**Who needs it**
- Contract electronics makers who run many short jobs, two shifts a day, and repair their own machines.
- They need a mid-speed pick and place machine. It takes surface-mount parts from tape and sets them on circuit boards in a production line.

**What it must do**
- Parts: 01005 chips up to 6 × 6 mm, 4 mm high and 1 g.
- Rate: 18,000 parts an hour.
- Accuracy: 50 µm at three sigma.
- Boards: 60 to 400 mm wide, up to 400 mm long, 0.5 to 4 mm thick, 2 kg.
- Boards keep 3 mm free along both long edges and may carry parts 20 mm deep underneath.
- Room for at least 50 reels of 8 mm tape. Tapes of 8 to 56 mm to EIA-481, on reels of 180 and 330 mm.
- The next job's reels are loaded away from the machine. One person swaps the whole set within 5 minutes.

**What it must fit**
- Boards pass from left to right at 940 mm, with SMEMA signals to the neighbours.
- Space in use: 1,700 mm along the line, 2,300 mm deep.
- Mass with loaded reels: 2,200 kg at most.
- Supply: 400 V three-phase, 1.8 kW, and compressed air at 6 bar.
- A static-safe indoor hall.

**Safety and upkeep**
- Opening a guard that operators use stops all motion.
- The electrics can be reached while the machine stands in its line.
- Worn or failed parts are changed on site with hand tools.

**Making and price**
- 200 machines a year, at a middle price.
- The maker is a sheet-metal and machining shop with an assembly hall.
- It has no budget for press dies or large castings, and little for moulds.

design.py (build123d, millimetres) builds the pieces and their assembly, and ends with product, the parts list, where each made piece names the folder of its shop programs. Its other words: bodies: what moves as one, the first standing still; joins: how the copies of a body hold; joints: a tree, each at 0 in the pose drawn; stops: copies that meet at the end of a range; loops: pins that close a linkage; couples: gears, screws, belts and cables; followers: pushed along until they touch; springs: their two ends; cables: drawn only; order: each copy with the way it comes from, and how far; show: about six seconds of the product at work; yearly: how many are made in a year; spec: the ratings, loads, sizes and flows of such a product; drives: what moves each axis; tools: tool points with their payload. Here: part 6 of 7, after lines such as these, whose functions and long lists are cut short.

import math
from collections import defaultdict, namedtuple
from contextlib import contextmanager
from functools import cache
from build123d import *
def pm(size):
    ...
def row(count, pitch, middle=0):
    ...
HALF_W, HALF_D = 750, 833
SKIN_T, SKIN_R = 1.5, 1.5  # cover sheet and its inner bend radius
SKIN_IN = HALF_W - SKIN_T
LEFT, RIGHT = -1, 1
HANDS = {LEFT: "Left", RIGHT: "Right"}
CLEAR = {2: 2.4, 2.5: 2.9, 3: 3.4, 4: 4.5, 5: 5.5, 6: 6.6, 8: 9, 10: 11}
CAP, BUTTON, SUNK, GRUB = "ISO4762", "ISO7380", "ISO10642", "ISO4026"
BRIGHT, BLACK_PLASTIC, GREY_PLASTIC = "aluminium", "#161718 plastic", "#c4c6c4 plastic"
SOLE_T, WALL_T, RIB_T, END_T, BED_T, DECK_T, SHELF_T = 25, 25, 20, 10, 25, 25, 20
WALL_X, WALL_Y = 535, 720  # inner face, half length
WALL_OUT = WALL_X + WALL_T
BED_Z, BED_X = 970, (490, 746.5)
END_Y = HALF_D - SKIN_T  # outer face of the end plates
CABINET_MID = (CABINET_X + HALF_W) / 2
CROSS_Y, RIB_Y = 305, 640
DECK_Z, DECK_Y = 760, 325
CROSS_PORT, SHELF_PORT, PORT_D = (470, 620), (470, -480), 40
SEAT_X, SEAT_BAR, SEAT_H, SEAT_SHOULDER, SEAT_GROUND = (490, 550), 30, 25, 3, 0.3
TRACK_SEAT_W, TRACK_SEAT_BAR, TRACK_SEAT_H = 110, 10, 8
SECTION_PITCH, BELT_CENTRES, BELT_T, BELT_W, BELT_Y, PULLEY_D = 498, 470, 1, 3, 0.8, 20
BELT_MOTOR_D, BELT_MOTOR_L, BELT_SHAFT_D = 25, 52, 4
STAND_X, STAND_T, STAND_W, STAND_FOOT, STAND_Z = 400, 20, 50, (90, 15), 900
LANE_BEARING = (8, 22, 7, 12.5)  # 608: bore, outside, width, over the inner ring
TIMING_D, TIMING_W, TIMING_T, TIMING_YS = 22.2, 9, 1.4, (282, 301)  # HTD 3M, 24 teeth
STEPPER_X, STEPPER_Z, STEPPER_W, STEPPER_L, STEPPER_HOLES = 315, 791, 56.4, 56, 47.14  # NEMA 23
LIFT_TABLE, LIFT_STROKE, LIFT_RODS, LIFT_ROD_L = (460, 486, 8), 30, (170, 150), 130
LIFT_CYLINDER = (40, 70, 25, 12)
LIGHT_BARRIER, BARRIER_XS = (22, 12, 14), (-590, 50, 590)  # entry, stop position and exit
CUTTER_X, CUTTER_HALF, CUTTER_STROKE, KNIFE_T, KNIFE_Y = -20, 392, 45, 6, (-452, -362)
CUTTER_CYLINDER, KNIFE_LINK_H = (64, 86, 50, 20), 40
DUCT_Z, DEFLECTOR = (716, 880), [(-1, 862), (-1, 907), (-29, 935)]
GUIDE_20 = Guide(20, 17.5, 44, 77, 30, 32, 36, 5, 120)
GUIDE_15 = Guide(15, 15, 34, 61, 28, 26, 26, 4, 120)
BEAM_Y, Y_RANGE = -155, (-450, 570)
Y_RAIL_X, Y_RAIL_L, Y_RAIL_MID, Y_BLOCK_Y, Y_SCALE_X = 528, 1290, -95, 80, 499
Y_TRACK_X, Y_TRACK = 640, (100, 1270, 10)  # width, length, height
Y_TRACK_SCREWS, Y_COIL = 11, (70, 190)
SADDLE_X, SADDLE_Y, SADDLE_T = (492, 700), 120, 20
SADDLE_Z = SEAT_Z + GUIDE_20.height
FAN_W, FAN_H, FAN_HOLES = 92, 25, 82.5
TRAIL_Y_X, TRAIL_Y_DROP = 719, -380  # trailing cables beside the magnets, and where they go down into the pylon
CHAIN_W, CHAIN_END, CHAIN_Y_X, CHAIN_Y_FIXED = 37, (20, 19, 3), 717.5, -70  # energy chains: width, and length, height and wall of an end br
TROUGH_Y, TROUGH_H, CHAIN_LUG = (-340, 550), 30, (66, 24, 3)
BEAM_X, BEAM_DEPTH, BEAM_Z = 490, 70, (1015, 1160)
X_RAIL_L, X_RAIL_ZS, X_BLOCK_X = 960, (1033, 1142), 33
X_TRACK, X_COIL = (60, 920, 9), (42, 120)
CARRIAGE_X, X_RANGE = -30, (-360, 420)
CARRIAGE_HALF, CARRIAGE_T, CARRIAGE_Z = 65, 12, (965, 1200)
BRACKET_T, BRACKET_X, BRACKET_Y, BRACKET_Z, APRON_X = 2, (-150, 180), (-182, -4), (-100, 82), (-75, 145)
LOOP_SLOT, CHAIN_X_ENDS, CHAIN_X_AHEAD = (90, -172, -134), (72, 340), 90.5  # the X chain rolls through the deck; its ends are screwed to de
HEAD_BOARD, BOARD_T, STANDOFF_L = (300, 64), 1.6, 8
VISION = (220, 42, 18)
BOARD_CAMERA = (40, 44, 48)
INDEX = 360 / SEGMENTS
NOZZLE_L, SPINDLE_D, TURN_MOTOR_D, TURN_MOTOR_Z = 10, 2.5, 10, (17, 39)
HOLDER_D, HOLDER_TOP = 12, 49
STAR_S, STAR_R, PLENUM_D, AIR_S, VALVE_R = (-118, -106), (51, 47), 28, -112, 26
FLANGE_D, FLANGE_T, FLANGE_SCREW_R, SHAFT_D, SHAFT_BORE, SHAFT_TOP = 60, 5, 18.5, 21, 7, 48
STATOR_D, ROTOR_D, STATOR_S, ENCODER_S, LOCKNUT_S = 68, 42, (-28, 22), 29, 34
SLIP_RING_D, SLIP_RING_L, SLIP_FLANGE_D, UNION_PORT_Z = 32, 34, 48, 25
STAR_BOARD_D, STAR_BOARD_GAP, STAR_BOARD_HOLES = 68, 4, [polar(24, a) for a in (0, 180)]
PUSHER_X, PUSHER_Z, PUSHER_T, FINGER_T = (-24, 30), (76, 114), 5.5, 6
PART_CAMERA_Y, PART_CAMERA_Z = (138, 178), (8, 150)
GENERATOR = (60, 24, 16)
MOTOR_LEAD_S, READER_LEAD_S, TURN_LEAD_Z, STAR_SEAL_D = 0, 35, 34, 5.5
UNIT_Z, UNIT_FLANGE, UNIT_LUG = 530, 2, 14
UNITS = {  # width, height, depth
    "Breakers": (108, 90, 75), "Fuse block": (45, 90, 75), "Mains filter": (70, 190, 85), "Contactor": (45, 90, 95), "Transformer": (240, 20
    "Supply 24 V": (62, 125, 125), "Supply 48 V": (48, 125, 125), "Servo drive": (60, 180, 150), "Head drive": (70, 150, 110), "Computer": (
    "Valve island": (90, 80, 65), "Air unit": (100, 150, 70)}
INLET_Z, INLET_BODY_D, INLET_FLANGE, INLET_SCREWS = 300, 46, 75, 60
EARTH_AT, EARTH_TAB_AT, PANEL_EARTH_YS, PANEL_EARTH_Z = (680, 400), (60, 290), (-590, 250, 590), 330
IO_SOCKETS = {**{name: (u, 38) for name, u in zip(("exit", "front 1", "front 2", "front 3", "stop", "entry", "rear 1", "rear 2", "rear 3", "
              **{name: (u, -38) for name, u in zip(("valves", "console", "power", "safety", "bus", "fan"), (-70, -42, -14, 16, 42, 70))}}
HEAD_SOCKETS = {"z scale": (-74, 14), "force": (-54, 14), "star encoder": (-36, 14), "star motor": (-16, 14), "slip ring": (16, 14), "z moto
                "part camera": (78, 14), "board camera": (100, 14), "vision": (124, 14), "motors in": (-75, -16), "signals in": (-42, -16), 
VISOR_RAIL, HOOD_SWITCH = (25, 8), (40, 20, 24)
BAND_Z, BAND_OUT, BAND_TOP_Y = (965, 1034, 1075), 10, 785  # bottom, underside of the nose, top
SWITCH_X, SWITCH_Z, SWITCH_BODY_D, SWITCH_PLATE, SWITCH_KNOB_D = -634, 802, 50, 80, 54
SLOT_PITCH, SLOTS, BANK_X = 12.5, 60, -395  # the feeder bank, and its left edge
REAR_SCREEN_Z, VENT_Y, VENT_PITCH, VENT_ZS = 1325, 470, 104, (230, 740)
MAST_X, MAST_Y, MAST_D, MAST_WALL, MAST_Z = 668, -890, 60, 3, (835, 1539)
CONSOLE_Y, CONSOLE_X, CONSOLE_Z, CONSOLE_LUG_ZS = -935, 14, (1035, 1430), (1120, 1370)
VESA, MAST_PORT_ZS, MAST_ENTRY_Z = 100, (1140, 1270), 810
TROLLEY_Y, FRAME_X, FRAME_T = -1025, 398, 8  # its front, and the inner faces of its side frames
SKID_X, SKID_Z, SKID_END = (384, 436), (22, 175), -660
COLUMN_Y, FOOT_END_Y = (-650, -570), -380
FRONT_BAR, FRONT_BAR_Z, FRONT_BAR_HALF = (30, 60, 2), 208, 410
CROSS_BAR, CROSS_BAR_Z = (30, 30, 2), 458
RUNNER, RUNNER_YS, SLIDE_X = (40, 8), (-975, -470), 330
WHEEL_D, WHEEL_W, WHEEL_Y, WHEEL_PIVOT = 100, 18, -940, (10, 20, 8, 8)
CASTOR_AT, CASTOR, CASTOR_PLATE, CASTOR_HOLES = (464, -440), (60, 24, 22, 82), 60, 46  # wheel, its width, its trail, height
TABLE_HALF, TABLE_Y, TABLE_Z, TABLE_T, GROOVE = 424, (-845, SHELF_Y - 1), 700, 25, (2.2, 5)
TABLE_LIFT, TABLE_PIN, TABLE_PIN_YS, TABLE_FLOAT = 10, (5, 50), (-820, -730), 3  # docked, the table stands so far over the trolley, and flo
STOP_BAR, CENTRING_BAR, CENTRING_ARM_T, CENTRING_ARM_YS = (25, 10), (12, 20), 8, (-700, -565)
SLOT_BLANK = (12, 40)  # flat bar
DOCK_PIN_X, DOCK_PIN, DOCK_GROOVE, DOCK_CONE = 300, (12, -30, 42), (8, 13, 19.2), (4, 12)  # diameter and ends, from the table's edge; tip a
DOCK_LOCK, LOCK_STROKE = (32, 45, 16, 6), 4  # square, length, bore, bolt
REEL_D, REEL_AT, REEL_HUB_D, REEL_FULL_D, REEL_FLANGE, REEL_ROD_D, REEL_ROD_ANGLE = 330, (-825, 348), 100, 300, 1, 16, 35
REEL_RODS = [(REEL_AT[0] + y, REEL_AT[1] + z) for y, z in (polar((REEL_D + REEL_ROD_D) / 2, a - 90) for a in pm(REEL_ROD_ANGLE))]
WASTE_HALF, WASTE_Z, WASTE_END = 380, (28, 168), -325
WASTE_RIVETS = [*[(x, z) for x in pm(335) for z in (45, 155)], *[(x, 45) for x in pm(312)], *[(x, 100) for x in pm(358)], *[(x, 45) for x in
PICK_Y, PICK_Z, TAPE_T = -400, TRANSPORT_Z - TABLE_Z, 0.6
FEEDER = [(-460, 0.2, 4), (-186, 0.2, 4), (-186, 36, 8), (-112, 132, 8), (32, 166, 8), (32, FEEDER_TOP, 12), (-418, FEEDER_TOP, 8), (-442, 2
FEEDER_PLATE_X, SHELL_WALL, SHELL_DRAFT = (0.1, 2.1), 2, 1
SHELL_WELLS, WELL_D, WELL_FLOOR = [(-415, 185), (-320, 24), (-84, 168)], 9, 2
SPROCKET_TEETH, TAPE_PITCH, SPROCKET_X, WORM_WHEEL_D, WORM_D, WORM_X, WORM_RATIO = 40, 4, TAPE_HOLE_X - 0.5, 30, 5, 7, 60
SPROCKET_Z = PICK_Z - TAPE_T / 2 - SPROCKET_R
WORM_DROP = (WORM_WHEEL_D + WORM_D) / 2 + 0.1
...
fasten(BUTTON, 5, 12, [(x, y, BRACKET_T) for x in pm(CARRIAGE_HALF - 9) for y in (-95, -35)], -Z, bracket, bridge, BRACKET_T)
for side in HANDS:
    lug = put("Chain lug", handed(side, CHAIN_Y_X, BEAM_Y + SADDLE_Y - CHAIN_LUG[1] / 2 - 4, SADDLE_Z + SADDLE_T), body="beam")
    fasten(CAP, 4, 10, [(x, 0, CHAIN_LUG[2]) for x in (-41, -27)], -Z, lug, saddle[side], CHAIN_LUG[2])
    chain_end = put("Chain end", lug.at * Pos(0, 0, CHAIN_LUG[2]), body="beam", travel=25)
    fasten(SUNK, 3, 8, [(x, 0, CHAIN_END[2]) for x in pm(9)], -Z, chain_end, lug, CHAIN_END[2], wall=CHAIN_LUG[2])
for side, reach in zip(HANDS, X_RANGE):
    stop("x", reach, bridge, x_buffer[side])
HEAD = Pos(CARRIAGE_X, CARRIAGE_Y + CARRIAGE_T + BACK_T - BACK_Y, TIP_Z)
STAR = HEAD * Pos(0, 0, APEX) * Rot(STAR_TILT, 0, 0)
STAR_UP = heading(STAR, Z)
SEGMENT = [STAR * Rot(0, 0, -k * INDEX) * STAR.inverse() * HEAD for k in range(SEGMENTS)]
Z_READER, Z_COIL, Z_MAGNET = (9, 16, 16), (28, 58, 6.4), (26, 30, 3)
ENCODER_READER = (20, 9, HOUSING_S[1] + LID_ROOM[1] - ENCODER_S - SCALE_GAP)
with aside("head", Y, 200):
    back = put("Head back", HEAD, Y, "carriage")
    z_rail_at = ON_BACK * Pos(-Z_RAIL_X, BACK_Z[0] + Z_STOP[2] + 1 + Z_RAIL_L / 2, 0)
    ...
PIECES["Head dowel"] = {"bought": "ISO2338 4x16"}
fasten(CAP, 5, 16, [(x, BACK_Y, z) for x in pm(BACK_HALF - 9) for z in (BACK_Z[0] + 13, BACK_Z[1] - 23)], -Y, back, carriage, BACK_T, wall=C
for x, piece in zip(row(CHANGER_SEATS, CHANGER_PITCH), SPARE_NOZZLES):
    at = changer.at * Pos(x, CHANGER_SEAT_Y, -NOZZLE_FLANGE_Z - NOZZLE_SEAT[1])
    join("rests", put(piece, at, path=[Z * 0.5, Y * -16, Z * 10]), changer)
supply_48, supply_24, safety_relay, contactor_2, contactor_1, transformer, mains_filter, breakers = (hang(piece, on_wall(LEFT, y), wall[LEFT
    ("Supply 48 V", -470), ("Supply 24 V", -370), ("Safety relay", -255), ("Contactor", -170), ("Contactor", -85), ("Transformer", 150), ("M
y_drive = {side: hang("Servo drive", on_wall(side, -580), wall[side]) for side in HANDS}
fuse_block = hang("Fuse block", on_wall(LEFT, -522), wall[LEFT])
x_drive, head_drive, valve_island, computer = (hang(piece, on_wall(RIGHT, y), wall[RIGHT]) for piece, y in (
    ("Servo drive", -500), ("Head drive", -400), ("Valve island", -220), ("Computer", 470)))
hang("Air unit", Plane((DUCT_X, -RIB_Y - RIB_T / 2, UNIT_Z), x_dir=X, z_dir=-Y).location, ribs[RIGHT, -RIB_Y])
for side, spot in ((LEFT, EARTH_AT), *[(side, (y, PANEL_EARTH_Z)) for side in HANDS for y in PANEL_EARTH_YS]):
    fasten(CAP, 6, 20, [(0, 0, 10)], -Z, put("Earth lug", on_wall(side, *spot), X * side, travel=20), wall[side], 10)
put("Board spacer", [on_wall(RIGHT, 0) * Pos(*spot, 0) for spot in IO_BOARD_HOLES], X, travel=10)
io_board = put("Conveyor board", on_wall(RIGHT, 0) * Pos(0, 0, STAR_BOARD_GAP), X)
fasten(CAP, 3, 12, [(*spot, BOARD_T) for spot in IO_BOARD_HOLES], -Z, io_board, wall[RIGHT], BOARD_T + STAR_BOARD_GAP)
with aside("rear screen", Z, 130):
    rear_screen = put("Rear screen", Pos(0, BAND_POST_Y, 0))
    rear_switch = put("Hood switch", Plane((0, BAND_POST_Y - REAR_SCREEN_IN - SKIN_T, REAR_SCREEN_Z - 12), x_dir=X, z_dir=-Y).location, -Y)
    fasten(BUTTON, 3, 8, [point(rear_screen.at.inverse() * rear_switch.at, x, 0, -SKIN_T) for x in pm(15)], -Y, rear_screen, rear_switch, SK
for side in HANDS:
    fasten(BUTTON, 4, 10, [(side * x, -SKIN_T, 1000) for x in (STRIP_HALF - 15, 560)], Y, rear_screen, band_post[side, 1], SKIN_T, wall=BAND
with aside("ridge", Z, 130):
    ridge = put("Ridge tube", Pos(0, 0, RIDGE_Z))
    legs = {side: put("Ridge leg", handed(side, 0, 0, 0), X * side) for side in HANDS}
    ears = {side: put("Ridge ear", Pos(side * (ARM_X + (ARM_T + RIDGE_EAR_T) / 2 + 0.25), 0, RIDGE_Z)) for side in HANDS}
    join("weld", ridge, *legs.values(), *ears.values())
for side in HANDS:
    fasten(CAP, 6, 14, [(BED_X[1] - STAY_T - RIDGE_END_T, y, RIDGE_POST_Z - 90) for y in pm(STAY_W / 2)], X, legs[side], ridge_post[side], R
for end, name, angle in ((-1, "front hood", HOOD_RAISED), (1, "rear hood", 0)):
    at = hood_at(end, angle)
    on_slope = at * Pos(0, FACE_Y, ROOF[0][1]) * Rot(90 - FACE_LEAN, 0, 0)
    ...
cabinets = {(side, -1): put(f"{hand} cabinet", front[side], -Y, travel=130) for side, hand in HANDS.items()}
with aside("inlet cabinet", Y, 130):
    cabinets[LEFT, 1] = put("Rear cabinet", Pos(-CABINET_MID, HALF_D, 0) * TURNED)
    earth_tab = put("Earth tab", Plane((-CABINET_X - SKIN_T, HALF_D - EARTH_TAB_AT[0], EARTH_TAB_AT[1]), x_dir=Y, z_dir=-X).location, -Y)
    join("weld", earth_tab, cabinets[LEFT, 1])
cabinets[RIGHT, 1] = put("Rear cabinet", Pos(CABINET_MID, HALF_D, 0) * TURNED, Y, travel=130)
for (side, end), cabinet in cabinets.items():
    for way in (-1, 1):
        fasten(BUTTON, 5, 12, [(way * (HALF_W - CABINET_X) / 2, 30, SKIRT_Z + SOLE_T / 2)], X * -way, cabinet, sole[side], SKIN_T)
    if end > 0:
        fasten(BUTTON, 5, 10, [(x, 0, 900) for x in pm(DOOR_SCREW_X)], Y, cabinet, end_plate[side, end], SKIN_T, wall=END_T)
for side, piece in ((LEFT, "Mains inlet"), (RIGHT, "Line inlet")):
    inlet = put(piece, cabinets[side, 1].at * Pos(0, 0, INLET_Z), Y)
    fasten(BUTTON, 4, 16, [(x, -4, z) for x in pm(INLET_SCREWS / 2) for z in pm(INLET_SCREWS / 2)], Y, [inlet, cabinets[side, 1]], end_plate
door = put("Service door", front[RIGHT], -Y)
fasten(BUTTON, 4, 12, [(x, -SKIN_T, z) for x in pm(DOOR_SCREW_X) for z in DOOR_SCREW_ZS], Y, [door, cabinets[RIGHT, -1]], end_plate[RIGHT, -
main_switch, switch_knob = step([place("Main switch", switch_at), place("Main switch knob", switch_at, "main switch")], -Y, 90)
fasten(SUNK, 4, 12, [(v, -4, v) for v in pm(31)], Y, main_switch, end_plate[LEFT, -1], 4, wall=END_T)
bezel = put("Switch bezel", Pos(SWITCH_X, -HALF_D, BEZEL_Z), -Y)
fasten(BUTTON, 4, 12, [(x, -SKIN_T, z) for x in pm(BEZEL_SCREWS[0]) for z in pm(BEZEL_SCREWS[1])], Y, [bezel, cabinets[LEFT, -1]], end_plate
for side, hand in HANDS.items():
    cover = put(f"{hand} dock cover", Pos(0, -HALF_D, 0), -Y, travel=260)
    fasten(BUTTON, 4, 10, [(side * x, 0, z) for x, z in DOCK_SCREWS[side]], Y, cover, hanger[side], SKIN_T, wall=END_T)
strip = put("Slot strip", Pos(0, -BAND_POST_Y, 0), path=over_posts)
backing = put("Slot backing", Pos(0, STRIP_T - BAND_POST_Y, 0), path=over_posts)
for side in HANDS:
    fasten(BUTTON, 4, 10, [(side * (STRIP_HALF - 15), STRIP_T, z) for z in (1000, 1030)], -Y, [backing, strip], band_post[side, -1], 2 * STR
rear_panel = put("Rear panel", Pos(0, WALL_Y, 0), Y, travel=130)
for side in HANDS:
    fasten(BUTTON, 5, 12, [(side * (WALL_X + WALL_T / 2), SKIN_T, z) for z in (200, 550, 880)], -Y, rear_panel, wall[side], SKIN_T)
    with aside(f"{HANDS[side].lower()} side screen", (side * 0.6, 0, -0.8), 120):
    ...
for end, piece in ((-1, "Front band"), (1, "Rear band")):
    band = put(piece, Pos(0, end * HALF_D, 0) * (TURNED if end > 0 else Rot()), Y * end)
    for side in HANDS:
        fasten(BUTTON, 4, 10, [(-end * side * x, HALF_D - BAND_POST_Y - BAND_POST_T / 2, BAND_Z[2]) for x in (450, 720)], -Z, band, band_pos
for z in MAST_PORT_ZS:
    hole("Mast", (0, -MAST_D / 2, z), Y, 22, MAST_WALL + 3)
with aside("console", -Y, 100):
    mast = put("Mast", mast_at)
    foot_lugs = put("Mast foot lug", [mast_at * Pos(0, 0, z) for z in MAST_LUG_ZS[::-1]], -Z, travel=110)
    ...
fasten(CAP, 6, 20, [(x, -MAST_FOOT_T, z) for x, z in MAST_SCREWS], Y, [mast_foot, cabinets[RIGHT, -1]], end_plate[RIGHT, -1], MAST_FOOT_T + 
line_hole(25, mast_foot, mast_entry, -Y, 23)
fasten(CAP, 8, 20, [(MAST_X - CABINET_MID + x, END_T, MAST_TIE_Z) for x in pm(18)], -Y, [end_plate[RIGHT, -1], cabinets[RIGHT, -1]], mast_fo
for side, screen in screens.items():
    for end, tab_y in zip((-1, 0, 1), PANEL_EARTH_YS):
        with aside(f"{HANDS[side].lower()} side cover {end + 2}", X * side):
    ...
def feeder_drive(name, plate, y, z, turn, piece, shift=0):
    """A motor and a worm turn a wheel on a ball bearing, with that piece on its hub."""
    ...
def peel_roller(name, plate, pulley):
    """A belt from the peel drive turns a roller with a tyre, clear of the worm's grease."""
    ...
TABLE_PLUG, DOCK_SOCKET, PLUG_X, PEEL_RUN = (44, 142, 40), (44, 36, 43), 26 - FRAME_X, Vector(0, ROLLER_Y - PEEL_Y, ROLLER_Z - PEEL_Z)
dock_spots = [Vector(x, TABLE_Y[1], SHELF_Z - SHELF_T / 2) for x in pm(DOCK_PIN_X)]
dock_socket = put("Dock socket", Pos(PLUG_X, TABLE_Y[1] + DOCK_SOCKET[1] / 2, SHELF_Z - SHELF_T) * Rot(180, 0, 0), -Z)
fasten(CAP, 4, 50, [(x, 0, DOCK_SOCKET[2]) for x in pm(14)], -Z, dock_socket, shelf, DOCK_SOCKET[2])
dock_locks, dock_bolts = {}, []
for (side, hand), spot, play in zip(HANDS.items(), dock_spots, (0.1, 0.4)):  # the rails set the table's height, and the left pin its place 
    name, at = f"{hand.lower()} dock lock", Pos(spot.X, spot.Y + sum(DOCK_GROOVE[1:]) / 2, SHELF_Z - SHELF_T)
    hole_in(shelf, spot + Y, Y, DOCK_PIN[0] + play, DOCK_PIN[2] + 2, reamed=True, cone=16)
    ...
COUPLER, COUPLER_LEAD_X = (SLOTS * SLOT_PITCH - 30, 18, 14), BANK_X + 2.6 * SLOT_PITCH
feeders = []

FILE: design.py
with aside("trolley", -Y, 750):
    frames = {side: put("Side frame", Pos(side * (FRAME_X + FRAME_T / 2), 0, 0), X * side) for side in HANDS}
    bars = [put("Front bar", Pos(0, TROLLEY_Y + FRONT_BAR[0] / 2, FRONT_BAR_Z), -Y), put("Cross bar", Pos(0, COLUMN_Y[0] + 22, CROSS_BAR_Z), -Y),
            *put("Runner", [Pos(0, y, WASTE_Z[0]) for y in RUNNER_YS], -Z)]
    for bar in bars:
        join("weld", bar, *frames.values())
    for rail in put("Slide rail", [Pos(x, sum(RUNNER_YS) / 2, WASTE_Z[0]) for x in pm(SLIDE_X)], -Z):
        join("weld", rail, *bars[2:])
    for side, frame in frames.items():
        join("weld", put("Push bar", handed(side, FRONT_BAR_HALF, bars[0].at.position.Y, 0), X * side), bars[0])
        castor_plate = put("Castor plate", handed(side, *CASTOR_AT, CASTOR[3]), X * side)
        join("weld", castor_plate, frame)
        castor = put("Castor", Pos(castor_plate.at.position), -Z, travel=20)
        fasten(BUTTON, 6, 12, [(x, y, -3) for x in pm(CASTOR_HOLES / 2) for y in pm(CASTOR_HOLES / 2)], Z, castor, castor_plate, 3, wall=FRAME_T)
        hub = Vector(side * (FRAME_X + FRAME_T), WHEEL_Y, WHEEL_D / 2)
        put("Wheel", Plane(hub + X * side, z_dir=X * side).location, X * side)
        pivot(WHEEL_PIVOT, frame, hub, X * -side, FRAME_T)
        for y in TABLE_PIN_YS:
            dowel(*TABLE_PIN, frame, None, Vector(frame.at.position.X, y, TABLE_Z - TABLE_T - TABLE_LIFT), Z, TABLE_LIFT + TABLE_T - 3)
            hole("Feeder table", (frame.at.position.X, y, 0), -Z, TABLE_PIN[0] + 2 * TABLE_FLOAT, TABLE_T)
        skid = put(f"{HANDS[side]} skid cover", Pos(0, TROLLEY_Y, 0), X * side)
        fasten(BUTTON, 4, 10, [(side * (FRAME_X + FRAME_T / 2), y, SKID_Z[1]) for y in (100, 200)], -Z, skid, frame, SKIN_T)
    with aside("reel bin", Z, 90):
        reel_bin = put("Reel bin", Pos())
        reel_rods = put("Reel rod", [Pos(0, *spot) for spot in REEL_RODS], travel=300)
        for rod, side in [(rod, side) for rod in reel_rods for side in HANDS]:
            fasten(BUTTON, 6, 12, [rod.at.position + X * side * FRAME_X], X * -side, reel_bin, rod, SKIN_T)
    for side, frame in frames.items():
        fasten(BUTTON, 5, 8, [(side * (FRAME_X - SKIN_T), TROLLEY_Y + FRONT_BAR[0] + 15, z) for z in (197, 225)], X * side, reel_bin, frame, SKIN_T, wall=FRAME_T)
    with aside("waste box", -Y, 720):
        waste_box = put("Waste box", Pos(0, TROLLEY_Y + 6, 0))
        waste_front = put("Waste box front", waste_box.at, -Y)
        for copy in (waste_box, waste_front):
            for x, z in WASTE_RIVETS:
                hole(copy.piece, (x, -SKIN_T, z), Y, 4.1, 2 * SKIN_T)
        put("Rivet", [waste_box.at * Plane((x, -SKIN_T, z), z_dir=-Y).location for x, z in WASTE_RIVETS], -Y, travel=10)
    join("rests", waste_box, *bars[2:])
    beside_reels = {k for slot, _, tape in FEEDERS for k in (slot, slot + math.ceil((TAPES[tape][0] + 4.5) / SLOT_PITCH))}
    for divider in put("Reel divider", [Pos(BANK_X + k * SLOT_PITCH, 0, 0) for k in sorted(beside_reels)], travel=50):
        join("rests", divider, reel_bin)
    with aside("feeder table", Z, 40):
        table = put("Feeder table", Pos(0, 0, TABLE_Z))
        with aside("centring frame"):
            centring_bar = put("Centring bar", Pos(BANK_X + SLOTS * SLOT_PITCH / 2, PICK_Y + NOSE_YS[2], TABLE_Z + CENTRING_AT[1]))
            arms = put("Centring arm", [Pos(centring_bar.at.position.X + x, 0, TABLE_Z) for x in pm((SLOTS * SLOT_PITCH + CENTRING_ARM_T) / 2 + 0.5)], -Y)
            join("weld", centring_bar, *arms)
        for k in range(SLOTS):
            hole("Centring bar", ((k - SLOTS / 2) * SLOT_PITCH + CENTRING_AT[0], 0, 0), Y, CENTRING_PIN[0] + 0.03, CENTRING_BAR[0], reamed=True, cone=5)
        for arm in arms:
            fasten(CAP, 5, 35, [(arm.at.position.X, y, 6 - TABLE_T) for y in row(3, 52, sum(CENTRING_ARM_YS) / 2)], Z, table, arm, TABLE_T - 6, 6)
    join("rests", table, *dock_rail.values())
    for spot in dock_spots:
        hole_in(table, spot, -Y, DOCK_PIN[0], 2 - DOCK_PIN[1], reamed=True)
    join("press", table, *put("Dock pin", [Pos(spot) for spot in dock_spots], Y))
    stop_bar = put("Stop bar", Pos(0, PICK_Y + FEEDER[1][0] + 0.5, TABLE_Z), travel=20)
    fasten(CAP, 4, 12, [(BANK_X + (k + 0.6) * SLOT_PITCH, STOP_BAR[0] / 2, STOP_BAR[1] - 5) for k in (3, 21, 39, 57)], -Z, stop_bar, table, STOP_BAR[1] - 5, 5)
    coupler = put("Feeder coupler", stop_bar.at * Pos(BANK_X + SLOTS * SLOT_PITCH / 2, STOP_BAR[0] / 2, STOP_BAR[1]))
    fasten(CAP, 3, 20, [(x, 0, COUPLER[2]) for x in pm(280)], -Z, coupler, stop_bar, COUPLER[2], wall=STOP_BAR[1])
    for copy in (stop_bar, table):
        hole_in(copy, Vector(COUPLER_LEAD_X, *list(coupler.at.position)[1:]), -Z, 6, STOP_BAR[1] + TABLE_T)
    table_plug = put("Table plug", Pos(PLUG_X, TABLE_Y[1] - TABLE_PLUG[1] / 2, TABLE_Z - TABLE_T) * Rot(180, 0, 0), -Z)
    fasten(CAP, 4, 50, [(8, y, TABLE_PLUG[2]) for y in pm(40)], -Z, table_plug, table, TABLE_PLUG[2])
    blank_y, filled = TABLE_Y[0] + SLOT_BLANK[1] / 2, {slot + n for slot, taken, _ in FEEDERS for n in range(taken)}
    for k in range(SLOTS):  # a blank fits at every slot, and only a key frees it
        blank_x = BANK_X + (k + 0.5) * SLOT_PITCH
        hole("Feeder table", (blank_x, blank_y, -TABLE_T), Z, CLEAR[5], TABLE_T)
        if k not in filled:
            blank = put("Slot blank", Pos(blank_x, blank_y, TABLE_Z))
            fasten(CAP, 5, 35, [(blank_x, blank_y, -TABLE_T)], Z, table, blank, TABLE_T)
    for k, (slot, taken, tape) in enumerate(FEEDERS, 1):
        at, width = Pos(BANK_X + slot * SLOT_PITCH, PICK_Y, TABLE_Z), TAPES[tape][0]
        with aside(f"feeder {k}", -Y, 520):
            plate = put("Feeder plate", at)
            join("weld", plate, put("Peel leaf", at * Pos(0, 0, LAND_Z), travel=10), put(f"Tape window {taken}", at * Pos(0, 0, WINDOW_Z) * Rot(-WINDOW_SLOPE, 0, 0), travel=10))  # laser welds
            feeder_drive(f"feeder {k}", plate, 0, SPROCKET_Z, Rot(), "Sprocket", SPROCKET_X)
            with aside(f"feeder {k} nose", Y, 20):  # set to the sprocket in a gauge
                nose = put("Nose block", at)
                dowel(*CENTRING_PIN, nose, None, point(at, CENTRING_AT[0], NOSE_YS[2], CENTRING_AT[1]), Y)
            fasten(SUNK, 2, 6, [(FEEDER_PLATE_X[0], y, NOSE_ZS[1] - 3) for y in (NOSE_YS[1] + 3, NOSE_YS[2] - 4.5)], X, plate, nose, 2)
            peel_roller(f"peel {k}", plate, feeder_drive(f"peel {k}", plate, PEEL_Y, PEEL_Z, Rot(180, 0, 0), "Peel pulley"))
            flap = put(f"Foil flap {taken}", at * Pos(0, *FLAP_AT), X, f"flap {k}", 10)
            board_at = at * Plane((FEEDER_PLATE_X[1], *FEEDER_BOARD_AT), x_dir=Y, z_dir=X).location
            board_pad = put("Board pad", board_at, X, travel=10)
            board = put("Feeder board", board_at * Pos(0, 0, 1), X, travel=10)
            join("glue", plate, put("Feeder pickup", at * Plane((FEEDER_PLATE_X[1], *PICKUP_AT), x_dir=Y, z_dir=X).location, X, travel=10))
            shell = put(f"Feeder shell {SHELLS[width][1]}", at, X, travel=taken * SLOT_PITCH)
            joint(flap.body, "hinge", "frame", flap.body, point(flap.at, FEEDER_PLATE_X[1], 0, 0), -X, range=(0, flap_swing(taken)), holds_by="hand")
            for y, z in SHELL_WELLS:
                tap_in(plate, point(at, FEEDER_PLATE_X[1], y, z), -X, 2, 2, 2)
            PIECES["Cap screw M2x4"] = {"bought": f"{CAP} M2x4"}
            put("Cap screw M2x4", [at * Plane((FEEDER_PLATE_X[1] + WELL_FLOOR, y, z), z_dir=X).location for y, z in SHELL_WELLS], X, travel=taken * SLOT_PITCH)
            middle = (FEEDER_PLATE_X[1] + taken * SLOT_PITCH) / 2
            grip = at * Pos(FEEDER_PLATE_X[1], FEEDER[7][0], KEYPAD_Z) * Rot(0, 0, SHELL_DRAFT) * Plane((middle - FEEDER_PLATE_X[1], 0, 0), x_dir=X, z_dir=-Y).location
            join("glue", shell, put(f"Keypad {KEYPAD_W[taken]}", grip, -Y, travel=10))
            join("glue", board_pad, plate, board)
        join("snap", plate, table)
        reel = put(f"Reel {width}", Pos(at.position.X, *REEL_AT), None, path=[[0, 0, 70], [0, -400, 0]])
        join("rests", reel, *reel_rods)
        join("linked", put(tape, at, in_place="wound"), reel)
        feeders.append((at, middle - KEYPAD_W[taken] / 2))
STEPS[0][-1]["aside"] = {bolt.name: Z * -LOCK_STROKE for bolt in dock_bolts}


FOIL = "#c8821e plastic"
MAINS, POWER, SIGNAL, MOTOR, AIR, EARTH = "#55585c rubber", "#1d2a5a rubber", "black rubber", "#d9641e rubber", "#3f8fd6 plastic", "#8fb52a rubber"
TERMINAL_X, TRUNK_X = WALL_OUT + 32, 658
LOOP_Y, LOOP_X = 280, -120  # where the chains turn round
LOOP_ZS = (BED_Z + SKIN_T + CHAIN_END[2] + 4, SADDLE_Z + SADDLE_T + CHAIN_LUG[2] + CHAIN_END[2] + 11)
CHAIN_XS = row(4, 7, CHAIN_Y_X)  # the places in a Y chain
X_LOOP_ZS = (BEAM_Z[0] + CHAIN_END[2] + 4, CARRIAGE_Z[1] + BRACKET_T + CHAIN_END[2] + 4)
OVER_Z = CARRIAGE_Z[1] + BRACKET_Z[1] + 9


def lead(unit, terminal, z):
    """From a terminal on the top or bottom of a unit to the trunk at that height."""
    x, y, _ = unit.at.position
    side, end = math.copysign(1, x), math.copysign(1, z - UNIT_Z)
    return [(side * TERMINAL_X, y + terminal, UNIT_Z + end * UNITS[unit.piece][1] / 2), (side * TERMINAL_X, y + terminal, z), (side * TRUNK_X, y + terminal, z)]


def io_lead(name, z):
    """From a socket of the conveyor board, up or down to that height."""
    x, y, at_z = point(io_board.at, *IO_SOCKETS[name], BOARD_T)
    return [(x, y, at_z), (x + 24, y, at_z), (x + 24, y, z)]


def io_trunk(name, z):
    return [*io_lead(name, z), (TRUNK_X, IO_SOCKETS[name][0], z)]


def across(y, z):
    return [(-TRUNK_X, y, z), (TRUNK_X, y, z)]


def lay(d, finish, start, end, between=()):
    cable(d, finish, ("frame", *start, *between, *reversed(end)))


# Mains, earth and supplies
inlet_y, switch_y = HALF_D - 35, 75 - END_Y
lay(10, MAINS, [(-CABINET_MID, inlet_y, INLET_Z), (-CABINET_MID, 720, INLET_Z), (-700, 660, INLET_Z), (-700, -690, INLET_Z), (-700, -690, SWITCH_Z - 12), (SWITCH_X, -690, SWITCH_Z - 12)], [(SWITCH_X, switch_y, SWITCH_Z - 12)])
lay(10, MAINS, [(SWITCH_X, switch_y, SWITCH_Z + 12), (SWITCH_X, -720, SWITCH_Z + 12), (-TRUNK_X, -670, SWITCH_Z + 12)], lead(breakers, 30, SWITCH_Z + 12))
lay(4, EARTH, [(-CABINET_MID + 12, inlet_y, INLET_Z + 10), (-CABINET_MID + 12, EARTH_AT[0], INLET_Z + 10), (-WALL_OUT - 5, EARTH_AT[0], INLET_Z + 10)], [(-WALL_OUT - 5, EARTH_AT[0], EARTH_AT[1] - 20)])
lay(4, EARTH, [(-CABINET_MID + 12, inlet_y, EARTH_TAB_AT[1]), (-CABINET_MID + 12, earth_tab.at.position.Y, EARTH_TAB_AT[1])], [point(earth_tab.at, 0, 0, 2)])
for side, y, z in [(side, y, PANEL_EARTH_Z) for side in HANDS for y in PANEL_EARTH_YS]:  # to the side panels and doors, with a loop to set them down
    lay(4, EARTH, [(side * x, y, z - drop) for x, drop in ((WALL_OUT + 10, 0), (610, 0), (610, 80), (720, 80), (720, 0))], [(side * (SKIN_IN - 2), y, z)])
lay(8, MAINS, lead(breakers, -20, 380), lead(mains_filter, 20, 380))
lay(8, MAINS, lead(mains_filter, 0, 700), lead(contactor_1, 12, 700))
lay(8, MAINS, lead(contactor_1, 12, 380), lead(contactor_2, -12, 380))
lay(8, MAINS, lead(contactor_2, 12, 712), lead(transformer, -60, 712))
lay(7, MAINS, lead(mains_filter, -20, 368), lead(supply_24, 22, 368))
lay(7, MAINS, lead(transformer, 0, 356), lead(supply_48, 12, 356))
lay(8, MAINS, lead(transformer, 30, 344), lead(y_drive[LEFT], 15, 344))
lay(8, MAINS, lead(transformer, 60, 205), lead(y_drive[RIGHT], 15, 205), across(30, 205))
lay(8, MAINS, lead(transformer, 90, 215), lead(x_drive, 15, 215), across(15, 215))
lay(7, POWER, lead(supply_48, -12, 225), lead(head_drive, 15, 225), across(-45, 225))
lay(8, POWER, lead(supply_24, 0, 700), lead(fuse_block, 0, 700))
lay(7, POWER, lead(fuse_block, 16, 235), lead(computer, -60, 235), across(-30, 235))
lay(6, POWER, lead(fuse_block, 8, 245), io_lead("power", 245), [(-TRUNK_X, IO_SOCKETS["power"][0], 245)])
lay(5, POWER, lead(fuse_block, 15, 724), lead(safety_relay, -15, 724))
lay(6, POWER, lead(fuse_block, -8, 268), lead(safety_relay, -18, 268))  # the feeder table's supply, to a contact of the relay
lay(4, POWER, lead(fuse_block, -15, 690), [(-SKIN_IN + 12, -VENT_Y - VENT_PITCH / 2, VENT_ZS[1] - FAN_W / 2), (-SKIN_IN + 12, -VENT_Y - VENT_PITCH / 2, 670), (-TRUNK_X, -VENT_Y - VENT_PITCH / 2, 670)])
lay(4, POWER, io_trunk("fan", 380), [(SKIN_IN - 12, VENT_Y + VENT_PITCH / 2, VENT_ZS[1] - FAN_W / 2), (SKIN_IN - 12, VENT_Y + VENT_PITCH / 2, 380), (TRUNK_X, VENT_Y + VENT_PITCH / 2, 380)])
port_x, port_z = CROSS_PORT


def to_dock(side, u, v, end, y, z):
    """From a unit under the dock shelf, through the cross wall's port, to the trunk at that height."""
    x = side * port_x + u
    return [end, (end.X, end.Y, port_z - 30 + v), (x, end.Y, port_z - 30 + v), (x, -400, port_z + v), (x, y, port_z + v), (x, y, z), (side * TRUNK_X, y, z)]


socket_tails = [point(dock_socket.at, x, -12, DOCK_SOCKET[2]) for x in row(3, 8)]
lay(6, POWER, to_dock(LEFT, -5, -4, socket_tails[0], -80, 255), lead(safety_relay, -10, 255))
lay(5, SIGNAL, to_dock(LEFT, 5, -4, socket_tails[1], -60, 210)[:-1] + [(TRUNK_X, -60, 210)], lead(computer, -45, 210))  # CAN, to the feeders
lay(4, SIGNAL, to_dock(LEFT, -4, 4, socket_tails[2], -100, 240), lead(safety_relay, -4, 240))  # the table's two channels of the stop circuit
for side, lock in dock_locks.items():
    y, z = 50 + 10 * side, 220 + 4 * side
    lay(4, POWER, to_dock(side, 2, 7, point(lock.at, 0, -6, -DOCK_LOCK[1]), y, z)[:-1] + [(TRUNK_X, y, z)], lead(computer, 75 + 5 * side, z))
cable(4, POWER, ("frame", (COUPLER_LEAD_X, coupler.at.position.Y, TABLE_Z - TABLE_T), (COUPLER_LEAD_X, *list(coupler.at.position)[1:])))

# Field bus and stop circuit
lay(5, SIGNAL, lead(computer, -30, 368), io_trunk("bus", 368))
lay(5, SIGNAL, lead(computer, 0, 356), lead(head_drive, -5, 356))
lay(5, SIGNAL, lead(head_drive, -25, 380), lead(x_drive, 0, 380))
lay(5, SIGNAL, lead(x_drive, -18, 368), lead(y_drive[RIGHT], 0, 368))
lay(5, SIGNAL, lead(y_drive[LEFT], -15, 257), lead(y_drive[RIGHT], -15, 257), across(-15, 257))
lay(4, SIGNAL, io_trunk("valves", 344), lead(valve_island, 35, 344))
for contactor, terminal, z in ((contactor_1, 0, 736), (contactor_2, 12, 746)):
    lay(4, SIGNAL, lead(safety_relay, terminal, z), lead(contactor, -10, z))
lay(4, SIGNAL, lead(safety_relay, 19, 278), lead(y_drive[LEFT], 0, 278))  # the safe-stop inputs of the four amplifiers, one after the other
lay(4, SIGNAL, lead(y_drive[LEFT], 24, 228), lead(y_drive[RIGHT], 24, 228), across(75, 228))
lay(4, SIGNAL, lead(y_drive[RIGHT], -24, 392), lead(x_drive, -25, 392))
lay(4, SIGNAL, lead(x_drive, 24, 400), lead(head_drive, 28, 400))
lay(4, POWER, lead(safety_relay, 15, 232), io_lead("safety", 232), [(-TRUNK_X, IO_SOCKETS["safety"][0], 232)])
bed_z, down_y, edge_x, gully_x = BED_Z + 4, TRAIL_Y_DROP + 20, 741, (SEAT_X[1] + Y_TRACK_X - TRACK_SEAT_W / 2) / 2
x, y, z = point(rear_switch.at, -HOOD_SWITCH[0] / 2, 0, 6)  # its lead lies between rail and magnets, clear of the chain, and goes round the front buffer post
lay(4, SIGNAL, [(x, y, z), (-gully_x, y, z), (-gully_x, y, bed_z), (-gully_x, -BAND_TOP_Y, bed_z), (-edge_x, -BAND_TOP_Y, bed_z), (-edge_x, down_y, bed_z), (-edge_x, down_y, 756), (-TRUNK_X, down_y, 756)],
    lead(safety_relay, -8, 756))
x, y, z = point(front_switch.at, HOOD_SWITCH[0] / 2, 0, 6)
lay(4, SIGNAL, [(x, y, z), (edge_x, y, z), (edge_x, y + 45, z), (edge_x, y + 45, bed_z), (edge_x, TRAIL_Y_DROP, bed_z), (edge_x, TRAIL_Y_DROP, 250), (TRUNK_X, TRAIL_Y_DROP, 250)],
    lead(safety_relay, 8, 250), across(-95, 250)[::-1])


def up_the_mast(u, v, z):
    """From the right trunk at that height, through the cabinet's face and into the foot of the mast."""
    return [(TRUNK_X, -670, z), (MAST_X + u, -770, MAST_ENTRY_Z + v), (MAST_X + u, MAST_Y - v, MAST_ENTRY_Z + v)]


def out_of_mast(u, v, z, y):
    return [(MAST_X + u, MAST_Y - v, z + v), (MAST_X + u, y, z + v)]


def button_tail(button, depth, u, v):
    return [point(button.at, 0, 0, -depth), point(button.at, 0, 0, -depth - 9), *reversed(out_of_mast(u, v, MAST_PORT_ZS[0], CONSOLE_Y - 9))]


lay(6, SIGNAL, lead(computer, 60, 830), out_of_mast(0, 0, MAST_PORT_ZS[1], CONSOLE_Y)[::-1], up_the_mast(0, 0, 830))
lay(4, SIGNAL, lead(computer, 30, 820), [key_ports[1].position, point(key_ports[1], 0, 0, -22), point(key_ports[0], 0, 0, -30), point(key_ports[0], 0, 0, 15),
                                         *reversed(out_of_mast(-6, -3, MAST_PORT_ZS[0], CONSOLE_Y - 24))], up_the_mast(-6, -3, 820))
lay(2.5, SIGNAL, lead(safety_relay, 0, 222), button_tail(buttons[1], 30, 6, -3), [*across(-70, 222), (TRUNK_X, -130, 222), (TRUNK_X + 30, -130, 222), (TRUNK_X + 30, -130, 840), (TRUNK_X, -200, 840), *up_the_mast(6, -3, 840)])
lay(2.5, SIGNAL, lead(safety_relay, 4, 216), button_tail(buttons[0], 26, -4, 5),  # the left button resets the relay
    [*across(-78, 216), (TRUNK_X, -136, 216), (TRUNK_X + 30, -136, 216), (TRUNK_X + 30, -136, 810), (TRUNK_X, -200, 810), *up_the_mast(-4, 5, 810)])
lay(2.5, SIGNAL, io_trunk("console", 326), button_tail(buttons[2], 26, 4, 5), [(TRUNK_X, -154, 326), (TRUNK_X, -154, 804), *up_the_mast(4, 5, 804)])  # the right one starts and halts the run
lay(4, SIGNAL, io_trunk("console", 318), [lamp.at.position - Z * 12, lamp.at.position - Z * 60, (MAST_X, MAST_Y + 7, MAST_Z[1] - 150)], [(TRUNK_X, -170, 318), (TRUNK_X, -170, 796), *up_the_mast(0, -7, 796)])

# Air
air_y, air_z = -RIB_Y - RIB_T / 2 - 40, UNIT_Z - UNITS["Air unit"][1] / 2
lay(8, AIR, [(CABINET_MID, inlet_y, INLET_Z), (CABINET_MID, 720, INLET_Z), (700, 660, INLET_Z), (700, air_y, INLET_Z)], [(700, air_y, air_z)])
lay(4, SIGNAL, [(CABINET_MID - 12, inlet_y, INLET_Z + 10), (CABINET_MID - 12, 720, INLET_Z + 10), (TRUNK_X, 660, INLET_Z + 10)], lead(computer, 60, INLET_Z + 10))
lay(4, POWER, io_trunk("valves", 338), [(TRUNK_X - 25, air_y, air_z), (TRUNK_X - 25, air_y, 338), (TRUNK_X, air_y + 80, 338)])  # the dump valve
lay(6, AIR, [(TRUNK_X, air_y, air_z), (TRUNK_X, air_y, 290)], lead(valve_island, -35, 290))
for k in range(2):
    y, z = -60 - 30 * k, 238 + 10 * k
    lift_port = DECK_Z - DECK_T - 10 - 50 * k
    lay(6, AIR, lead(valve_island, 10 * k, z), [(LIFT_CYLINDER[0] / 2, 0, lift_port), (120 + 10 * k, 0, lift_port), (120 + 10 * k, y, lift_port), (120 + 10 * k, y, z)], [(TRUNK_X, y, z)])
    x, y, z = port_x + 8 - 16 * k, -75 + 25 * k, 202 + 9 * k
    port = point(cutter_at, CUTTER_CYLINDER[0] / 2, 0, -10 - 65 * k)
    lay(6, AIR, lead(valve_island, -12 - 10 * k, z), [port, port + X * 60, (x - 60, SHELF_PORT[1], port.Z), (x, SHELF_PORT[1], port.Z), (x, SHELF_PORT[1], port_z)], [(TRUNK_X, y, z), (x, y, z), (x, y, port_z)])

# Conveyor
floor_z = DECK_Z + 3
for k in range(3):
    name, (x, y, z) = f"front {k + 1}", point(belt_motors["front", k].at, 0, 12 - BELT_MOTOR_L + 5 * k, -BELT_MOTOR_D / 2)
    lay(4, POWER, [(x, y, z), (x, y, floor_z), (490 - 6 * k, y, floor_z), (490 - 6 * k, IO_SOCKETS[name][0], floor_z)], io_lead(name, floor_z))
    name, (x, y, z) = f"rear {k + 1}", point(belt_motors["rear", k].at, 0, -BELT_MOTOR_L, 0)
    run_y, run_x, socket_y = y + 16 + 5 * k, 455 + 6 * k, IO_SOCKETS[name][0]
    cable(4, POWER, ("lane", (x, y, z), (x, run_y, z), (run_x, run_y, z), (run_x, run_y, z - 30), (run_x, run_y + 20, z - 30)),
          ("frame", (run_x, 130, floor_z + 5), (run_x, socket_y, floor_z + 5), *reversed(io_lead(name, floor_z + 5))))
entry, middle, leaving = (point(barrier.at, 0, LIGHT_BARRIER[1] / 2, LIGHT_BARRIER[2] - 3) for barrier in light_barriers)
inside_x = WALL_X - 15  # the outer barriers' leads stay over the tunnels' floors
lay(3, SIGNAL, [entry, entry - Z * 15, (-inside_x, entry.Y, entry.Z - 15), (-inside_x, entry.Y, floor_z), (-inside_x, -40, floor_z), (100, -40, floor_z), (200, IO_SOCKETS["entry"][0], floor_z)], io_lead("entry", floor_z))
lay(3, SIGNAL, [middle, middle - Z * 12, (300, middle.Y, middle.Z - 12), (300, middle.Y, floor_z + 4), (300, IO_SOCKETS["stop"][0], floor_z + 4)], io_lead("stop", floor_z + 4))
lay(3, SIGNAL, [leaving, leaving - Z * 15, (inside_x, leaving.Y, leaving.Z - 15), (inside_x, leaving.Y, floor_z), (inside_x, IO_SOCKETS["exit"][0], floor_z)], io_lead("exit", floor_z))
x, y, z = point(stepper.at, 0, -STEPPER_L, -18)
lay(5, POWER, [(x, y, z), (x, IO_SOCKETS["stepper"][0], z)], io_lead("stepper", z))


def feeder_plug(name, way):
    """From a socket of a feeder's board, out over its edge."""
    (y, z), (u, v) = FEEDER_BOARD_AT, FEEDER_SOCKETS[name]
    at = Vector(FEEDER_PLATE_X[1] + 1 + BOARD_T, y + u, z + v)
    return at, at + X * 2 + way * 11


worm_z, peel_z, peel_y = SPROCKET_Z - WORM_DROP, PEEL_Z - WORM_DROP, PEEL_Y - FEEDER_MOTOR_Y[0]
for at, keypad_x in feeders:
    pickup_y, pickup_z, grip_y, flat_x = PICKUP_AT[0], PICKUP_AT[1] + PICKUP[1] / 2, FEEDER[7][0] - 0.3, FEEDER_PLATE_X[1] + 0.1
    for d, finish, way in ((1.5, POWER, (*feeder_plug("motor", Z), (7.5, -120, 165), (7.5, -98, worm_z + 5), (7.5, FEEDER_MOTOR_Y[0], worm_z + 5))),
                           (1.5, SIGNAL, (*feeder_plug("encoder", Z), (7.5, -118, 162), (7.5, -97, worm_z + 2), (7.5, FEEDER_MOTOR_Y[0], worm_z + 2))),
                           (1.2, POWER, (*feeder_plug("pickup", Y), (6, pickup_y, 36), (6, pickup_y, pickup_z))),
                           (0.15, FOIL, (*feeder_plug("peel motor", Z), (flat_x, -238, 80), (flat_x, peel_y + 10, 150), (flat_x, peel_y + 10, peel_z), (6, peel_y + 5, peel_z), (6, peel_y, peel_z))),
                           (0.15, FOIL, (*feeder_plug("keypad", -Y), (flat_x, -300, 60), (flat_x, -430, KEYPAD_TAIL_Z), (flat_x, grip_y, KEYPAD_TAIL_Z), (keypad_x, grip_y, KEYPAD_TAIL_Z)))):
        cable(d, finish, ("frame", *[point(at, *corner) for corner in way]))

# Gantry: each trailing cable comes up through the bed, and runs in an energy chain from its trough to the saddle
def trailing(d, finish, side, x, layer, start, on_beam, on_carriage=None):
    z, drop_y = start[-1][2], TRAIL_Y_DROP - 20 + 10 * layer
    low, high = LOOP_ZS[0] + 7 * layer, LOOP_ZS[1] - 7 * layer
    runs = [("frame", *start, (side * TRUNK_X, drop_y - 46, z), (side * x, drop_y - 46, z), (side * x, drop_y, z), (side * x, drop_y, low), (side * x, LOOP_Y, low)),
            ("beam", (side * x, LOOP_Y, high), *on_beam)]
    cable(d, finish, *runs, *([("carriage", *on_carriage)] if on_carriage else []))


def socket(name, depth=16):
    at = point(head_board.at, *HEAD_SOCKETS[name], BOARD_T)
    return [at, at - Y * depth]


def to_carriage(d, finish, x, start, ahead, tail, layer=0):
    """Along the right Y chain, into the beam's tray, and round the X chain at the left of the head."""
    y, high, low, top = BEAM_Y - ahead, LOOP_ZS[1] - 7 * layer, *X_LOOP_ZS
    trailing(d, finish, RIGHT, x, layer, start, [(x, y, high), (470, y, high), (400, y, low), (LOOP_X, y, low)], [(LOOP_X, y, top), *tail(y, top)])


def into_socket(name, turn_x, back_y):
    plug, ahead = socket(name, 45)
    return lambda y, z: [(turn_x, y, z), (turn_x, back_y, z), (ahead.X, back_y, z), ahead, plug]


for side in HANDS:
    coil, reader, fan = point(y_coil[side].at, Y_COIL[0] / 2, 0, 20), y_reader[side].at.position + Z * 15, point(y_fan[side].at, FAN_W / 2, 0, 12)
    high = LOOP_ZS[1] - 7
    a, b = (side * x for x in CHAIN_XS[:2])
    trailing(7, MOTOR, side, CHAIN_XS[0], 0, lead(y_drive[side], -15, 780), [(a, BEAM_Y, LOOP_ZS[1]), (a, BEAM_Y, coil.Z), coil])
    trailing(4, SIGNAL, side, CHAIN_XS[0], 1, lead(y_drive[side], 15, 690), [(a, BEAM_Y + 82, high), (reader.X + side * 80, BEAM_Y + 82, high), (reader.X, BEAM_Y + 100, high), (reader.X, BEAM_Y + 135, high),
                                                                              (reader.X, BEAM_Y + 135, reader.Z), reader + Y * Y_READER[1] / 2])
    trailing(4, POWER, side, CHAIN_XS[1], 1, lead(y_drive[side], 0, 680), [(b, BEAM_Y + 30, high), (b, BEAM_Y + 30, fan.Z), fan + Y * 30])
for off in pm((CHAIN_W - CHAIN_END[2]) / 2):
    for x in pm(CHAIN_Y_X):
        low, high = LOOP_ZS[0] + 3.5, LOOP_ZS[1] - 3.5
        cable(CHAIN_END[2], BLACK_PLASTIC, ("frame", (x + off, CHAIN_Y_FIXED + CHAIN_END[0] / 2, low), (x + off, LOOP_Y, low)),
              ("beam", (x + off, LOOP_Y, high), (x + off, lug.at.position.Y + CHAIN_END[0] / 2, high)))
    y, (moving, fixed), (low, high) = BEAM_Y - CHAIN_X_AHEAD + off, (x - CHAIN_END[0] / 2 for x in CHAIN_X_ENDS), X_LOOP_ZS
    cable(CHAIN_END[2], BLACK_PLASTIC, ("beam", (fixed, y, low), (LOOP_X, y, low)), ("carriage", (LOOP_X, y, high), (moving, y, high)))
x_coil_end = point(x_coil.at, 0, 0, 12) + X * X_COIL[1] / 2
to_carriage(7, MOTOR, CHAIN_XS[1], lead(x_drive, 0, 770), 80, lambda y, z: [(96, y, z), (96, y, OVER_Z + 4), (96, -74, OVER_Z + 4), (96, -74, 1215), (62, x_coil_end.Y, 1150), (62, x_coil_end.Y, x_coil_end.Z), x_coil_end])
to_carriage(7, SIGNAL, CHAIN_XS[2], lead(head_drive, 10, 760), 87, into_socket("motors in", 104, -197))  # two thin cores take the safe-stop line on to the head board
to_carriage(7, SIGNAL, CHAIN_XS[3], lead(computer, 0, 750), 94, into_socket("signals in", 112, -204))
air_port, vacuum_port, station_port, generator_plug = (point(generator.at, u, GENERATOR[1] / 2, 8) for u in (20, -10, -20, 5))
to_carriage(6, AIR, CHAIN_XS[3], [(TRUNK_X, air_y, UNIT_Z + UNITS["Air unit"][1] / 2), (TRUNK_X, air_y, 740)], 101,
            lambda y, z: [(120, y, z), (120, y, OVER_Z + 3), (120, -60, OVER_Z + 3), (air_port.X, air_port.Y, OVER_Z + 3), air_port], 1)


def over_the_top(d, name, *tail):
    """From the head board, over its bracket and down to the head. A thick cable stands further out and rises on a slant, to give its bends room."""
    out, slant = (22, 25) if d > 4 else (16, 0)
    plug, ahead = socket(name, out)
    return d, SIGNAL, ("carriage", plug, ahead, (ahead.X + slant, ahead.Y, OVER_Z), (ahead.X + slant, ahead.Y + 30, OVER_Z), (Vector(tail[0]).X, Vector(tail[0]).Y, OVER_Z), *tail)


for name, d, ends in (("star motor", 6, [point(STAR, 0, r, MOTOR_LEAD_S) for r in (70, STATOR_D / 2)]),
                      ("star encoder", 3, [point(STAR, 0, -r, READER_LEAD_S) for r in (56, 21 + ENCODER_READER[1] / 2)]),
                      ("slip ring", 3, [point(slip_ring.at, 0, r, 18) for r in (45, SLIP_RING_D / 2)]),
                      ("z motor", 3, [point(z_coil.at, -8, Z_COIL[1] / 2, Z_COIL[2] / 2)]),
                      ("z scale", 3, [point(z_reader.at, 0, Z_READER[1] / 2, 6)]),
                      ("vacuum", 3, [generator_plug]),
                      ("part camera", 4, [point(HEAD, 0, sum(PART_CAMERA_Y) / 2, PART_CAMERA_Z[1])]),
                      ("board camera", 4, [point(board_camera.at, x, y, 28) for x, y in ((80, 30), (80, -20), (BOARD_CAMERA[0] / 2, -20))])):
    cable(*over_the_top(d, name, *ends))
sensor_z = PUSHER_Z[1] - 1
cable(*over_the_top(1, "force", point(HEAD, -28, -59, 165)), ("pusher", *[point(HEAD, *p) for p in ((-28, -52, 130), (-28, -52, sensor_z), (0, -28, sensor_z), (0, -3, sensor_z))]))
vision_plug = point(vision.at, HEAD_SOCKETS["vision"][0] - 35, VISION[1] / 2, 10)
plug, ahead = socket("vision", 30)
cable(4, SIGNAL, ("carriage", plug, ahead, (vision_plug.X, vision_plug.Y, plug.Z), vision_plug))
plug, _ = socket("x scale")
cable(3, SIGNAL, ("carriage", plug, (CARRIAGE_X, BEAM_Y, plug.Z), x_reader.at.position + Z * X_READER[2]))
union = point(slip_ring.at, 0, 0, SLIP_RING_L + 6)
cable(4, AIR, ("carriage", vacuum_port, (vacuum_port.X, vacuum_port.Y, (union + STAR_UP * 35).Z), union + STAR_UP * 35, union))
station = point(slip_ring.at, SLIP_RING_D / 2, 0, UNION_PORT_Z)
cable(4, AIR, ("carriage", station_port, (station_port.X, station_port.Y, station.Z), (station_port.X, station.Y, station.Z), station))
cable(2.5, SIGNAL, ("star", point(STAR, 0, 0, SHAFT_TOP), *[point(star_board.at, x, 0, BOARD_T + z) for x, z in ((0, 10), (16.5, 10), (16.5, 0))]))
for k, at in enumerate(SEGMENT):  # two flat leads each, for supply and bus, with a loop for the stroke
    for apart in pm(0.4):
        root = point(STAR * Rot(0, 0, -90 - (k + 0.5) * INDEX), STAR_BOARD_D / 2 - 3, apart, STAR_S[0] - STAR_BOARD_GAP - BOARD_T)
        cable(0.7, FOIL, ("star", root, root - STAR_UP * 2), (f"segment {k + 1}", point(at, apart, HOLDER_D / 2 + 2, TURN_LEAD_Z), point(at, apart, TURN_MOTOR_D / 2, TURN_LEAD_Z)))


if __name__ == "__main__":
    assembly = Compound(children=[
        *[at * make_sole() for at in PLACES["Sole"]],  # Sole
        *[at * make_belly_plate() for at in PLACES["Belly plate"]],  # Belly plate
        *[at * make_wall(LEFT) for at in PLACES["Left wall"]],  # Left wall
        *[at * make_wall(RIGHT) for at in PLACES["Right wall"]],  # Right wall
        *[at * make_cross_wall() for at in PLACES["Cross wall"]],  # Cross wall
        *[at * make_deck() for at in PLACES["Deck"]],  # Deck
        *[at * make_dock_shelf() for at in PLACES["Dock shelf"]],  # Dock shelf
        *[at * make_pylon_rib() for at in PLACES["Pylon rib"]],  # Pylon rib
        *[at * make_end_plate("Left end plate") for at in PLACES["Left end plate"]],  # Left end plate
        *[at * make_end_plate("Right end plate") for at in PLACES["Right end plate"]],  # Right end plate
        *[at * make_end_plate("Rear end plate") for at in PLACES["Rear end plate"]],  # Rear end plate
        *[at * make_bed(LEFT) for at in PLACES["Left bed"]],  # Left bed
        *[at * make_bed(RIGHT) for at in PLACES["Right bed"]],  # Right bed
        *[at * make_rail_seat(LEFT) for at in PLACES["Left rail seat"]],  # Left rail seat
        *[at * make_rail_seat(RIGHT) for at in PLACES["Right rail seat"]],  # Right rail seat
        *[at * make_buffer_post() for at in PLACES["Buffer post"]],  # Buffer post
        *[at * make_band_post() for at in PLACES["Band post"]],  # Band post
        *[at * make_hanger(LEFT) for at in PLACES["Left hanger"]],  # Left hanger
        *[at * make_hanger(RIGHT) for at in PLACES["Right hanger"]],  # Right hanger
        *[at * make_spring_post() for at in PLACES["Spring post"]],  # Spring post
        *[at * make_ridge_post() for at in PLACES["Ridge post"]],  # Ridge post
        *[at * make_foot_dish() for at in PLACES["Foot dish"]],  # Foot dish
        *[at * make_foot_nut() for at in PLACES["Foot nut"]],  # Foot nut
        *[at * make_cable_bush(PORT_D) for at in PLACES["Cable bush 40"]],  # Cable bush 40
        *[at * make_foot_locknut() for at in PLACES["Foot locknut"]],  # Foot locknut
        *[at * make_foot_stud() for at in PLACES["Foot stud"]],  # Foot stud
        *[at * make_conveyor_side() for at in PLACES["Conveyor side"]],  # Conveyor side
        *[at * make_belt_rail() for at in PLACES["Belt rail"]],  # Belt rail
        *[at * make_clamp_lip() for at in PLACES["Clamp lip"]],  # Clamp lip
        *[at * make_clamp_blade() for at in PLACES["Clamp blade"]],  # Clamp blade
        *[at * make_belt_pulley() for at in PLACES["Belt pulley"]],  # Belt pulley
        *[at * make_idler_stud() for at in PLACES["Idler stud"]],  # Idler stud
        *[at * make_idler_wheel() for at in PLACES["Idler wheel"]],  # Idler wheel
        *[at * make_belt_motor() for at in PLACES["Belt motor"]],  # Belt motor
        *[at * make_belt_motor_shaft() for at in PLACES["Belt motor shaft"]],  # Belt motor shaft
        *[at * make_belt(PULLEY_D, BELT_CENTRES, BELT_T, BELT_W) for at in PLACES["Edge belt"]],  # Edge belt
        *[at * make_box_unit("Light barrier", *LIGHT_BARRIER) for at in PLACES["Light barrier"]],  # Light barrier
        *[at * make_lane_stand() for at in PLACES["Lane stand"]],  # Lane stand
        *[at * make_lane_carrier() for at in PLACES["Lane carrier"]],  # Lane carrier
        *[at * make_lane_rod() for at in PLACES["Lane rod"]],  # Lane rod
        *[at * make_lane_screw() for at in PLACES["Lane screw"]],  # Lane screw
        *[at * make_lane_nut() for at in PLACES["Lane nut"]],  # Lane nut
        *[at * make_lane_stop() for at in PLACES["Lane stop"]],  # Lane stop
        *[at * make_ball_bush() for at in PLACES["Ball bush"]],  # Ball bush
        *[at * make_ring(LANE_BEARING[0], LANE_BEARING[3], LANE_BEARING[2]) for at in PLACES["Lane bearing inner"]],  # Lane bearing inner
        *[at * make_ring(LANE_BEARING[3] + 0.5, LANE_BEARING[1], LANE_BEARING[2]) for at in PLACES["Lane bearing outer"]],  # Lane bearing outer
        *[at * make_timing_pulley() for at in PLACES["Timing pulley"]],  # Timing pulley
        *[at * make_belt(TIMING_D, 2 * STAND_X, TIMING_T, TIMING_W) for at in PLACES["Long timing belt"]],  # Long timing belt
        *[at * make_belt(TIMING_D, TIMING_SHORT, TIMING_T, TIMING_W) for at in PLACES["Short timing belt"]],  # Short timing belt
        *[at * make_stepper() for at in PLACES["Stepper"]],  # Stepper
        *[at * make_stepper_shaft() for at in PLACES["Stepper shaft"]],  # Stepper shaft
        *[at * make_stepper_bracket() for at in PLACES["Stepper bracket"]],  # Stepper bracket
        *[at * make_belt_guard() for at in PLACES["Belt guard"]],  # Belt guard
        *[at * make_lift_table() for at in PLACES["Lift table"]],  # Lift table
        *[at * make_lift_rod() for at in PLACES["Lift rod"]],  # Lift rod
        *[at * make_cylinder("Lift cylinder", LIFT_CYLINDER, LIFT_STROKE) for at in PLACES["Lift cylinder"]],  # Lift cylinder
        *[at * make_piston("Lift piston", LIFT_CYLINDER, LIFT_STROKE, LIFT_OUT) for at in PLACES["Lift piston"]],  # Lift piston
        *[at * make_support_pin() for at in PLACES["Support pin"]],  # Support pin
        *[at * make_nozzle_changer() for at in PLACES["Nozzle changer"]],  # Nozzle changer

        *[at * make_changer_spacer() for at in PLACES["Changer spacer"]],  # Changer spacer
        *[at * make_changer_comb() for at in PLACES["Changer comb"]],  # Changer comb
        *[at * make_anvil_bar() for at in PLACES["Anvil bar"]],  # Anvil bar
        *[at * make_tape_deflector(*DEFLECTOR) for at in PLACES["Tape deflector"]],  # Tape deflector
        *[at * make_reject_box() for at in PLACES["Reject box"]],  # Reject box
        *[at * make_knife() for at in PLACES["Knife"]],  # Knife
        *[at * make_anvil() for at in PLACES["Anvil"]],  # Anvil
        *[at * make_knife_gib() for at in PLACES["Knife gib"]],  # Knife gib
        *[at * make_knife_link() for at in PLACES["Knife link"]],  # Knife link
        *[at * make_cylinder("Cutter cylinder", CUTTER_CYLINDER, CUTTER_STROKE) for at in PLACES["Cutter cylinder"]],  # Cutter cylinder
        *[at * make_piston("Cutter piston", CUTTER_CYLINDER, CUTTER_STROKE, CUTTER_OUT) for at in PLACES["Cutter piston"]],  # Cutter piston
        *[at * make_tape_duct() for at in PLACES["Tape duct"]],  # Tape duct
        *[at * make_chute_cheek() for at in PLACES["Chute cheek"]],  # Chute cheek
        *[at * make_chute_front() for at in PLACES["Chute front"]],  # Chute front
        *[at * make_rail("Y rail", GUIDE_20, Y_RAIL_L) for at in PLACES["Y rail"]],  # Y rail
        *[at * make_rail_block("Y block", GUIDE_20) for at in PLACES["Y block"]],  # Y block
        *[at * make_rail("X rail", GUIDE_15, X_RAIL_L) for at in PLACES["X rail"]],  # X rail
        *[at * make_rail_block("X block", GUIDE_15) for at in PLACES["X block"]],  # X block
        *[at * make_magnet_track("Y magnet track", *Y_TRACK) for at in PLACES["Y magnet track"]],  # Y magnet track
        *[at * make_magnet_track("X magnet track", *X_TRACK) for at in PLACES["X magnet track"]],  # X magnet track
        *[at * make_box_unit("Y coil", *Y_COIL, Y_COIL_H) for at in PLACES["Y coil"]],  # Y coil
